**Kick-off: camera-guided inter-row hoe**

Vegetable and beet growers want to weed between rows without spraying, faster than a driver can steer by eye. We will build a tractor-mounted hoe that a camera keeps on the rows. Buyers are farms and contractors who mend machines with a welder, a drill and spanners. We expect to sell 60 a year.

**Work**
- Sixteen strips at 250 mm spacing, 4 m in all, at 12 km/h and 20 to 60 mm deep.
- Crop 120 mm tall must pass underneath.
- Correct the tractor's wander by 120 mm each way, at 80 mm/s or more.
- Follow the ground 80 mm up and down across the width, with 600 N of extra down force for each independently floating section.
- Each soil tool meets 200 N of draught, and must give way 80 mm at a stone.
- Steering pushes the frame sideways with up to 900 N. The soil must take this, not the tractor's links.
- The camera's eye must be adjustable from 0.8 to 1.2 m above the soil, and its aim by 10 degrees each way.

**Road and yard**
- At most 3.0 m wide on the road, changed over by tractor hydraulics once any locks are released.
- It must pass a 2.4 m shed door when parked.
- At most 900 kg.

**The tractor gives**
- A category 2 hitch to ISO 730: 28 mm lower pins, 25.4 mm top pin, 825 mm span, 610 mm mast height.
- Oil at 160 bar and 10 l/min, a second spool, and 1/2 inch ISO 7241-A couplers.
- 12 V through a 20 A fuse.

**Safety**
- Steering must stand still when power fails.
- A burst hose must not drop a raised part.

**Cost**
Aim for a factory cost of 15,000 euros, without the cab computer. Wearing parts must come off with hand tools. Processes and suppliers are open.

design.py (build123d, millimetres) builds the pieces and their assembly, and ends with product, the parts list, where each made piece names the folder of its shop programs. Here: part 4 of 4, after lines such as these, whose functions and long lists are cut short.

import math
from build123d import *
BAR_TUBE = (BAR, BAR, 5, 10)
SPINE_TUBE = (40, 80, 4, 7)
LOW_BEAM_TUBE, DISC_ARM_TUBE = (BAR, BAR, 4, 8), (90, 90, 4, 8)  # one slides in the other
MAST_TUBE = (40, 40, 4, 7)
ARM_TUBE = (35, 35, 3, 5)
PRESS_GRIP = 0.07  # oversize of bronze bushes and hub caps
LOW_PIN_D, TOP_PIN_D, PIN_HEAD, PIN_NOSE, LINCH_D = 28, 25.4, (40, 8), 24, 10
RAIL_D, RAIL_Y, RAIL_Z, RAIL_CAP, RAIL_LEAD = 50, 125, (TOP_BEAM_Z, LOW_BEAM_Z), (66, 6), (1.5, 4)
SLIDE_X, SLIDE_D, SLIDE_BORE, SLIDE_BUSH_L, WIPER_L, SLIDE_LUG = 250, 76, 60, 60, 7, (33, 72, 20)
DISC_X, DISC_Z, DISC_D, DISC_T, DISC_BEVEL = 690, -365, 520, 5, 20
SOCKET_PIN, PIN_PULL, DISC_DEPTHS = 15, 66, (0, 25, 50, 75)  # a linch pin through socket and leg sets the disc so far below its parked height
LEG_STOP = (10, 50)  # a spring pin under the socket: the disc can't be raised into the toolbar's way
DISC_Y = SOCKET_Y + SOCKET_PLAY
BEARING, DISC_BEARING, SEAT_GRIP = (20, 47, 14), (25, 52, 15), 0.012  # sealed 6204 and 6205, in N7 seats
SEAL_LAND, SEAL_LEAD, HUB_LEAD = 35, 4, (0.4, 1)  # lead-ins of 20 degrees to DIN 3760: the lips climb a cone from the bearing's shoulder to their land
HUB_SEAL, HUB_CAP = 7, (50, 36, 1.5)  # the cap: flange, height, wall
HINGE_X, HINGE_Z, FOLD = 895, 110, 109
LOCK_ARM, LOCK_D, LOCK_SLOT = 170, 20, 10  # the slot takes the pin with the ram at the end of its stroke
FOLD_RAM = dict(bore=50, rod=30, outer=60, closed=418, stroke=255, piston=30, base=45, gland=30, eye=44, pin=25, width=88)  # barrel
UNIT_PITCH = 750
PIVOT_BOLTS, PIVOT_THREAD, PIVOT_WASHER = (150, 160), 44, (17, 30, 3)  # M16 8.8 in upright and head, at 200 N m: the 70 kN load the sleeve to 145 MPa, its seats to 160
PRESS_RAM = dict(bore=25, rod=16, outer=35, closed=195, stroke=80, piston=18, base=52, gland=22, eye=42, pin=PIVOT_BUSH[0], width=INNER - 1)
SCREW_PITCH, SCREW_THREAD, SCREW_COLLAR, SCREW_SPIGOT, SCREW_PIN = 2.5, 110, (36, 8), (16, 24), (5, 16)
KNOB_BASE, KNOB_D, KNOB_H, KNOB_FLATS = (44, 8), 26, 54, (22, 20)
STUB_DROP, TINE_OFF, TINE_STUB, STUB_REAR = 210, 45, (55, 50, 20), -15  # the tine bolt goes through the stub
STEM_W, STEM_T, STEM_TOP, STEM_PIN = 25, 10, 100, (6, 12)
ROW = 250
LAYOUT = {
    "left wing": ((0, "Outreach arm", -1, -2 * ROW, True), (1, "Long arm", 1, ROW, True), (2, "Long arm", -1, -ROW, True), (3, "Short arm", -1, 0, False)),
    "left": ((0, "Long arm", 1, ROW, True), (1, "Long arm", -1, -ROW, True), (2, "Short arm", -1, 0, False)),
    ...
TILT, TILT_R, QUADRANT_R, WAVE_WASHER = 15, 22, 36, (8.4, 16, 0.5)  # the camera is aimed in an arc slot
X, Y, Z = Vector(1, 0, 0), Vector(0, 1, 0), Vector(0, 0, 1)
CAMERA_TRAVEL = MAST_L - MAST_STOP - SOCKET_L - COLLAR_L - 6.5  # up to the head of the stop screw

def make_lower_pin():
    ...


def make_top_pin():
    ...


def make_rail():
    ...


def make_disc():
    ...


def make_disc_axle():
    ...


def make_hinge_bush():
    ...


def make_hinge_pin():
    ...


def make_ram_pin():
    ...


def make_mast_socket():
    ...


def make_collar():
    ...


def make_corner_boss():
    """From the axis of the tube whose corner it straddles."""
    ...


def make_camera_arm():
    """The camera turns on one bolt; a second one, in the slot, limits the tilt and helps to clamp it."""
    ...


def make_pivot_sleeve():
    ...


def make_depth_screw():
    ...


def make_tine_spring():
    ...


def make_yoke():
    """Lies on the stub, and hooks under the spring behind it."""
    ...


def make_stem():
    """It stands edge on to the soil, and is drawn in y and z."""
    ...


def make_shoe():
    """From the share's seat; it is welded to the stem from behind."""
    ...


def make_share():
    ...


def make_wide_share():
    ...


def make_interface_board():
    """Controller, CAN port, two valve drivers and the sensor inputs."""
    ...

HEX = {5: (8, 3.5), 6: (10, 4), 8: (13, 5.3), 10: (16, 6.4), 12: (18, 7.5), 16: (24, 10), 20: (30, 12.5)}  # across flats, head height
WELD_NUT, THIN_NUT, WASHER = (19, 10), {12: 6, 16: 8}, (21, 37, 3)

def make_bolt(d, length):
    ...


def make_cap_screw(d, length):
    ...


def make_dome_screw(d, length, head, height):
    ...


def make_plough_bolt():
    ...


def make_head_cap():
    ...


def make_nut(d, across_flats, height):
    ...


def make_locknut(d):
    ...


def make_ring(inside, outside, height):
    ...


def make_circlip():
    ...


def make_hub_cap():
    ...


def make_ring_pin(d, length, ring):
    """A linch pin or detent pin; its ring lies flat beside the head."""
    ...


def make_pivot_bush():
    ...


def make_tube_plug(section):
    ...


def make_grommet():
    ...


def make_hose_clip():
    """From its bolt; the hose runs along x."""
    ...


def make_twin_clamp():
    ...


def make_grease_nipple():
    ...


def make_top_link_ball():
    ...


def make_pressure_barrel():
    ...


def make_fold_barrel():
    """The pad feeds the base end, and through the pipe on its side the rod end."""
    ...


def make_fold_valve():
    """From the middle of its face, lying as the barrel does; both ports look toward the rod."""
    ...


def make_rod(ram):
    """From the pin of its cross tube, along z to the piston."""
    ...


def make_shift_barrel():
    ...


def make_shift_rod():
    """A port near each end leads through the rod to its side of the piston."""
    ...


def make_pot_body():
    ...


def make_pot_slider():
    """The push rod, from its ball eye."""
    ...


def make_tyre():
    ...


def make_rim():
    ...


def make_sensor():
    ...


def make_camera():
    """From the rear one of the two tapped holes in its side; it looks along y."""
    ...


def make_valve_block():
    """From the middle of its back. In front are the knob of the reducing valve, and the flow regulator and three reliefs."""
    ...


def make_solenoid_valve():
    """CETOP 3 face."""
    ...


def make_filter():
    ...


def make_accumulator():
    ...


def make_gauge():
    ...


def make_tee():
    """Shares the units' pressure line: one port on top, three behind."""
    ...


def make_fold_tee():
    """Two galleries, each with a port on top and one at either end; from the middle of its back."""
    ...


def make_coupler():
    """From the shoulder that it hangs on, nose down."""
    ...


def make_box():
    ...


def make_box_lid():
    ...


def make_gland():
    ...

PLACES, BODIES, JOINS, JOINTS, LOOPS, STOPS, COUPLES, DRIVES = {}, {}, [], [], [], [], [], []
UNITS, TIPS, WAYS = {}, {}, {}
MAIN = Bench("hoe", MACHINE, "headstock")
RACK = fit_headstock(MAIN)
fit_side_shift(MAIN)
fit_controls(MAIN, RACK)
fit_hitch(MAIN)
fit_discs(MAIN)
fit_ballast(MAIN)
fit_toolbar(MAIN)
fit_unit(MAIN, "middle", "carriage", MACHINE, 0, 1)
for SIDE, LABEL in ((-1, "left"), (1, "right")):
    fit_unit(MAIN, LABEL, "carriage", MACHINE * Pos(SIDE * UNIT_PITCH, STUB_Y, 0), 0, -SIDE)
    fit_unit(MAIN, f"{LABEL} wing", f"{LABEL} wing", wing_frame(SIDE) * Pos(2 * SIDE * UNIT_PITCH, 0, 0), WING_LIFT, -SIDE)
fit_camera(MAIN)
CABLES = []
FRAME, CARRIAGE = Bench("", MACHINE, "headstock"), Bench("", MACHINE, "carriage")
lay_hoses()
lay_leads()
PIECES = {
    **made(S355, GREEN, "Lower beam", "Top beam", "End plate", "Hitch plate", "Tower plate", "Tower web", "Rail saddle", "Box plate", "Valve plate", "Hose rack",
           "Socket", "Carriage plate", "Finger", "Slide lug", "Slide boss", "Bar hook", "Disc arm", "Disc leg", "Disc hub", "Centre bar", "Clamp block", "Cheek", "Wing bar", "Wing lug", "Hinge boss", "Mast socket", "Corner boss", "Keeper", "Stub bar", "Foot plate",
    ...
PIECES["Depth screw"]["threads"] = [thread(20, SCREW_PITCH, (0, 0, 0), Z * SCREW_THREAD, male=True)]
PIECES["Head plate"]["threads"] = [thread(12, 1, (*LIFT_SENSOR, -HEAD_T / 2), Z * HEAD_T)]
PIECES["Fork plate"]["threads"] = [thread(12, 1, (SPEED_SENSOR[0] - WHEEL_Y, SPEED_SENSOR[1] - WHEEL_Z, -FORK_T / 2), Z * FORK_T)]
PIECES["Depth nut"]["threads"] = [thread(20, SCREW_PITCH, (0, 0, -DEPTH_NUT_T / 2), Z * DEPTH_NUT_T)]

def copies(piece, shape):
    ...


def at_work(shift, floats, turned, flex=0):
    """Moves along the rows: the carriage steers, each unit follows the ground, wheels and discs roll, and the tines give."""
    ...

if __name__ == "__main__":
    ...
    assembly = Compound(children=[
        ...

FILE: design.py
        *copies("Mast socket", make_mast_socket()),  # Mast socket
        *copies("Corner boss", make_corner_boss()),  # Corner boss
        *copies("Collar", make_collar()),  # Collar
        *copies("Collar boss", make_corner_boss()),  # Collar boss
        *copies("Camera arm", make_camera_arm()),  # Camera arm
        *copies("Yoke", make_yoke()),  # Yoke
        *copies("Lower pin", make_lower_pin()),  # Lower pin
        *copies("Top pin", make_top_pin()),  # Top pin
        *copies("Disc axle", make_disc_axle()),  # Disc axle
        *copies("Hinge pin", make_hinge_pin()),  # Hinge pin
        *copies("Ram pin", make_ram_pin()),  # Ram pin
        *copies("Depth screw", make_depth_screw()),  # Depth screw
        *copies("Rail", make_rail()),  # Rail
        *copies("Hinge bush", make_hinge_bush()),  # Hinge bush
        *copies("Pivot sleeve", make_pivot_sleeve()),  # Pivot sleeve
        *copies("Tine spring", make_tine_spring()),  # Tine spring
        *copies("Stem", make_stem()),  # Stem
        *copies("Shoe", make_shoe()),  # Shoe
        *copies("Share", make_share()),  # Share
        *copies("Wide share", make_wide_share()),  # Wide share
        *copies("Disc", make_disc()),  # Disc
        *copies("Interface board", make_interface_board()),  # Interface board
        *copies("Shift ram barrel", make_shift_barrel()),  # Shift ram barrel
        *copies("Shift ram rod", make_shift_rod()),  # Shift ram rod
        *copies("Fold ram barrel", make_fold_barrel()),  # Fold ram barrel
        *copies("Fold ram rod", make_rod(FOLD_RAM)),  # Fold ram rod
        *copies("Pressure ram barrel", make_pressure_barrel()),  # Pressure ram barrel
        *copies("Pressure ram rod", make_rod(PRESS_RAM)),  # Pressure ram rod
        *copies("Fold valve", make_fold_valve()),  # Fold valve
        *copies("Slide bush", make_ring(RAIL_D + 0.1, SLIDE_BORE + PRESS_GRIP, SLIDE_BUSH_L)),  # Slide bush
        *copies("Wiper", make_ring(RAIL_D, SLIDE_BORE, WIPER_L)),  # Wiper
        *copies("Hub seal", make_ring(SEAL_LAND, DISC_BEARING[1] - SEAT_GRIP, HUB_SEAL)),  # Hub seal
        *copies("Hub cap", make_hub_cap()),  # Hub cap
        *copies("Bearing inner ring", make_ring(BEARING[0], 28.6, BEARING[2])),  # Bearing inner ring
        *copies("Bearing outer ring", make_ring(29.2, *BEARING[1:])),  # Bearing outer ring
        *copies("Disc bearing inner ring", make_ring(DISC_BEARING[0], 33.6, DISC_BEARING[2])),  # Disc bearing inner ring
        *copies("Disc bearing outer ring", make_ring(34.2, *DISC_BEARING[1:])),  # Disc bearing outer ring
        *copies("Axle bolt", make_bolt(20, 160)),  # Axle bolt
        *copies("Grommet", make_grommet()),  # Grommet
        *copies("Hose clip", make_hose_clip()),  # Hose clip
        *copies("Twin clamp", make_twin_clamp()),  # Twin clamp
        *copies("Circlip", make_circlip()),  # Circlip
        *copies("Pivot bush", make_pivot_bush()),  # Pivot bush
        *copies("Tyre", make_tyre()),  # Tyre
        *copies("Wheel rim", make_rim()),  # Wheel rim
        *copies("Bar plug", make_tube_plug(BAR_TUBE)),  # Bar plug
        *copies("Spine plug", make_tube_plug(SPINE_TUBE)),  # Spine plug
        *copies("Disc arm plug", make_tube_plug(DISC_ARM_TUBE)),  # Disc arm plug
        *copies("Arm plug", make_tube_plug(ARM_TUBE)),  # Arm plug
        *copies("Mast plug", make_tube_plug(MAST_TUBE)),  # Mast plug
        *copies("Head cap", make_head_cap()),  # Head cap
        *copies("Top link ball", make_top_link_ball()),  # Top link ball
        *copies("Hitch linch pin", make_ring_pin(LINCH_D, 45, 42)),  # Hitch linch pin
        *copies("Leg linch pin", make_ring_pin(LINCH_D, 60, 42)),  # Leg linch pin
        *copies("Leg stop pin", make_ring(6, *LEG_STOP)),  # Leg stop pin
        *copies("Stem linch pin", make_ring_pin(STEM_PIN[0], 32, 36)),  # Stem linch pin
        *copies("Lock pin", make_ring_pin(LOCK_D, 140, 40)),  # Lock pin
        *copies("Spring pin", make_ring(3, SCREW_PIN[0], KNOB_D)),  # Spring pin
        *copies("Grease nipple", make_grease_nipple()),  # Grease nipple
        *copies("Potentiometer body", make_pot_body()),  # Potentiometer body
        *copies("Potentiometer slider", make_pot_slider()),  # Potentiometer slider
        *copies("Inductive sensor", make_sensor()),  # Inductive sensor
        *copies("Camera", make_camera()),  # Camera
        *copies("Valve block", make_valve_block()),  # Valve block
        *copies("Solenoid valve", make_solenoid_valve()),  # Solenoid valve
        *copies("Filter", make_filter()),  # Filter
        *copies("Accumulator", make_accumulator()),  # Accumulator
        *copies("Gauge", make_gauge()),  # Gauge
        *copies("Tee", make_tee()),  # Tee
        *copies("Fold tee", make_fold_tee()),  # Fold tee
        *copies("Quick coupler", make_coupler()),  # Quick coupler
        *copies("Console plug", make_coupler()),  # Console plug
        *copies("Control box", make_box()),  # Control box
        *copies("Control box lid", make_box_lid()),  # Control box lid
        *copies("Gland", make_gland()),  # Gland
        *copies("Weld nut", make_nut(12, *WELD_NUT)),  # Weld nut
        *copies("Sensor nut", make_nut(12, HEX[12][0], THIN_NUT[12])),  # Sensor nut
        *copies("Tine bolt", make_bolt(12, 50)),  # Tine bolt
        *copies("Tine nut", make_locknut(12)),  # Tine nut
        *copies("Share bolt", make_plough_bolt()),  # Share bolt
        *copies("Clamp nut", make_nut(16, HEX[16][0], THIN_NUT[16])),  # Clamp nut
        *copies("Guard screw", make_dome_screw(8, 35, 14, 4.4)),  # Guard screw
        *copies("Board screw", make_dome_screw(3, 6, 5.6, 2.4)),  # Board screw
        *copies("Wave washer", make_ring(*WAVE_WASHER)),  # Wave washer
        *copies("Jam nut", make_nut(12, HEX[12][0], THIN_NUT[12])),  # Jam nut
        *copies("Washer M16", make_ring(*PIVOT_WASHER)),  # Washer M16
        *copies("Washer M20", make_ring(*WASHER)),  # Washer M20
        *copies("Bolt M5x10", make_bolt(5, 10)),  # Bolt M5x10
        *copies("Bolt M6x10", make_bolt(6, 10)),  # Bolt M6x10
        *copies("Bolt M6x35", make_bolt(6, 35)),  # Bolt M6x35
        *copies("Bolt M8x16", make_bolt(8, 16)),  # Bolt M8x16
        *copies("Bolt M10x16", make_bolt(10, 16)),  # Bolt M10x16
        *copies("Bolt M12x25", make_bolt(12, 25)),  # Bolt M12x25
        *copies("Bolt M12x30", make_bolt(12, 30)),  # Bolt M12x30
        *copies("Bolt M12x40", make_bolt(12, 40)),  # Bolt M12x40
        *copies("Bolt M12x110", make_bolt(12, 110)),  # Bolt M12x110
        *copies("Bolt M16x40", make_bolt(16, 40)),  # Bolt M16x40
        *copies("Bolt M16x50", make_bolt(16, 50)),  # Bolt M16x50
        *copies("Bolt M16x80", make_bolt(16, 80)),  # Bolt M16x80
        *copies("Bolt M16x130", make_bolt(16, 130)),  # Bolt M16x130
        *copies("Bolt M16x150", make_bolt(16, 150)),  # Bolt M16x150
        *copies("Bolt M16x160", make_bolt(16, 160)),  # Bolt M16x160
        *copies("Cap screw M4x30", make_cap_screw(4, 30)),  # Cap screw M4x30
        *copies("Cap screw M5x16", make_cap_screw(5, 16)),  # Cap screw M5x16
        *copies("Cap screw M5x40", make_cap_screw(5, 40)),  # Cap screw M5x40
        *copies("Cap screw M5x55", make_cap_screw(5, 55)),  # Cap screw M5x55
        *copies("Cap screw M6x10", make_cap_screw(6, 10)),  # Cap screw M6x10
        *copies("Cap screw M6x70", make_cap_screw(6, 70)),  # Cap screw M6x70
        *copies("Cap screw M8x50", make_cap_screw(8, 50)),  # Cap screw M8x50
        *copies("Cap screw M8x90", make_cap_screw(8, 90)),  # Cap screw M8x90
        *copies("Cap screw M10x16", make_cap_screw(10, 16)),  # Cap screw M10x16
        *copies("Locknut M8", make_locknut(8)),  # Locknut M8
        *copies("Locknut M10", make_locknut(10)),  # Locknut M10
        *copies("Locknut M16", make_locknut(16)),  # Locknut M16
        *copies("Locknut M20", make_locknut(20)),  # Locknut M20
    ])

    product = {
        "name": "Camera-guided inter-row hoe",
        "yearly": 60,
        "pieces": PIECES,
        "bodies": BODIES,
        "joins": JOINS,
        "joints": JOINTS,
        "loops": LOOPS,
        "stops": STOPS,
        "couples": COUPLES,
        "drives": DRIVES,
        "tools": [{"on": share, "at": tip, "payload_kg": 20} for share, tip in (TIPS[f"{unit} arm {arms[0][0] + 1} tine"] for unit, arms in LAYOUT.items())],
        "cables": CABLES,
        "order": MAIN.steps,
        "stands": False,  # the tractor's links carry it; parked, it rests on discs and shares, with its links pinned
        "mounted": ["Lower pin-1", "Lower pin-2", "Top pin-1"],
        "part_of": "tractor",
        "digs": [name for names in BODIES.values() for name in names if name.rpartition("-")[0] in ("Share", "Wide share", "Share bolt", "Locknut M10", "Stem", "Shoe", "Disc")],
        "show": [
            {"move": {"left wing lock": 160, "right wing lock": 160, "left disc pin": PIN_PULL, "right disc pin": PIN_PULL}, "seconds": 0.4},
            {"move": {"left wing fold": FOLD, "right wing fold": FOLD, "left disc depth": DISC_DEPTHS[2], "right disc depth": DISC_DEPTHS[2]}, "seconds": 1.8},
            {"move": {**{f"{unit} link lock": 160 for unit in LAYOUT}, "left disc pin": 0, "right disc pin": 0, **{f"{side} disc arm": UNIT_PITCH - DISC_X + DISC_T / 2 for side in ("left", "right")}}, "seconds": 0.4},
            {"move": {"camera height": CAMERA_TRAVEL, "middle arm 7": ROW - 2 * TINE_OFF, **{f"{unit} depth screw": 4320 for unit in LAYOUT}, **at_work(0, (0, 0, 0, 0, 0), 0)}, "seconds": 0.7},
            {"move": at_work(120, (12, 2, 8, 0, 14), 360, 6), "seconds": 1},
            {"move": at_work(-120, (0, 14, 0, 12, 2), 900, 3), "seconds": 1.5},
            {"move": at_work(0, (0, 0, 0, 0, 0), 1260), "seconds": 1},
        ],
        "spec": {
            "grams": 860000,
            "volts": 12,
            "loads": [{"on": TIPS["left wing arm 1 tine"][0], "newtons": 200, "way": -Y, "at": TIPS["left wing arm 1 tine"][1]}, {"on": "Disc-1", "newtons": 450, "way": X, "at": (-DISC_X, DISC_Y, 30)}],
        },
    }
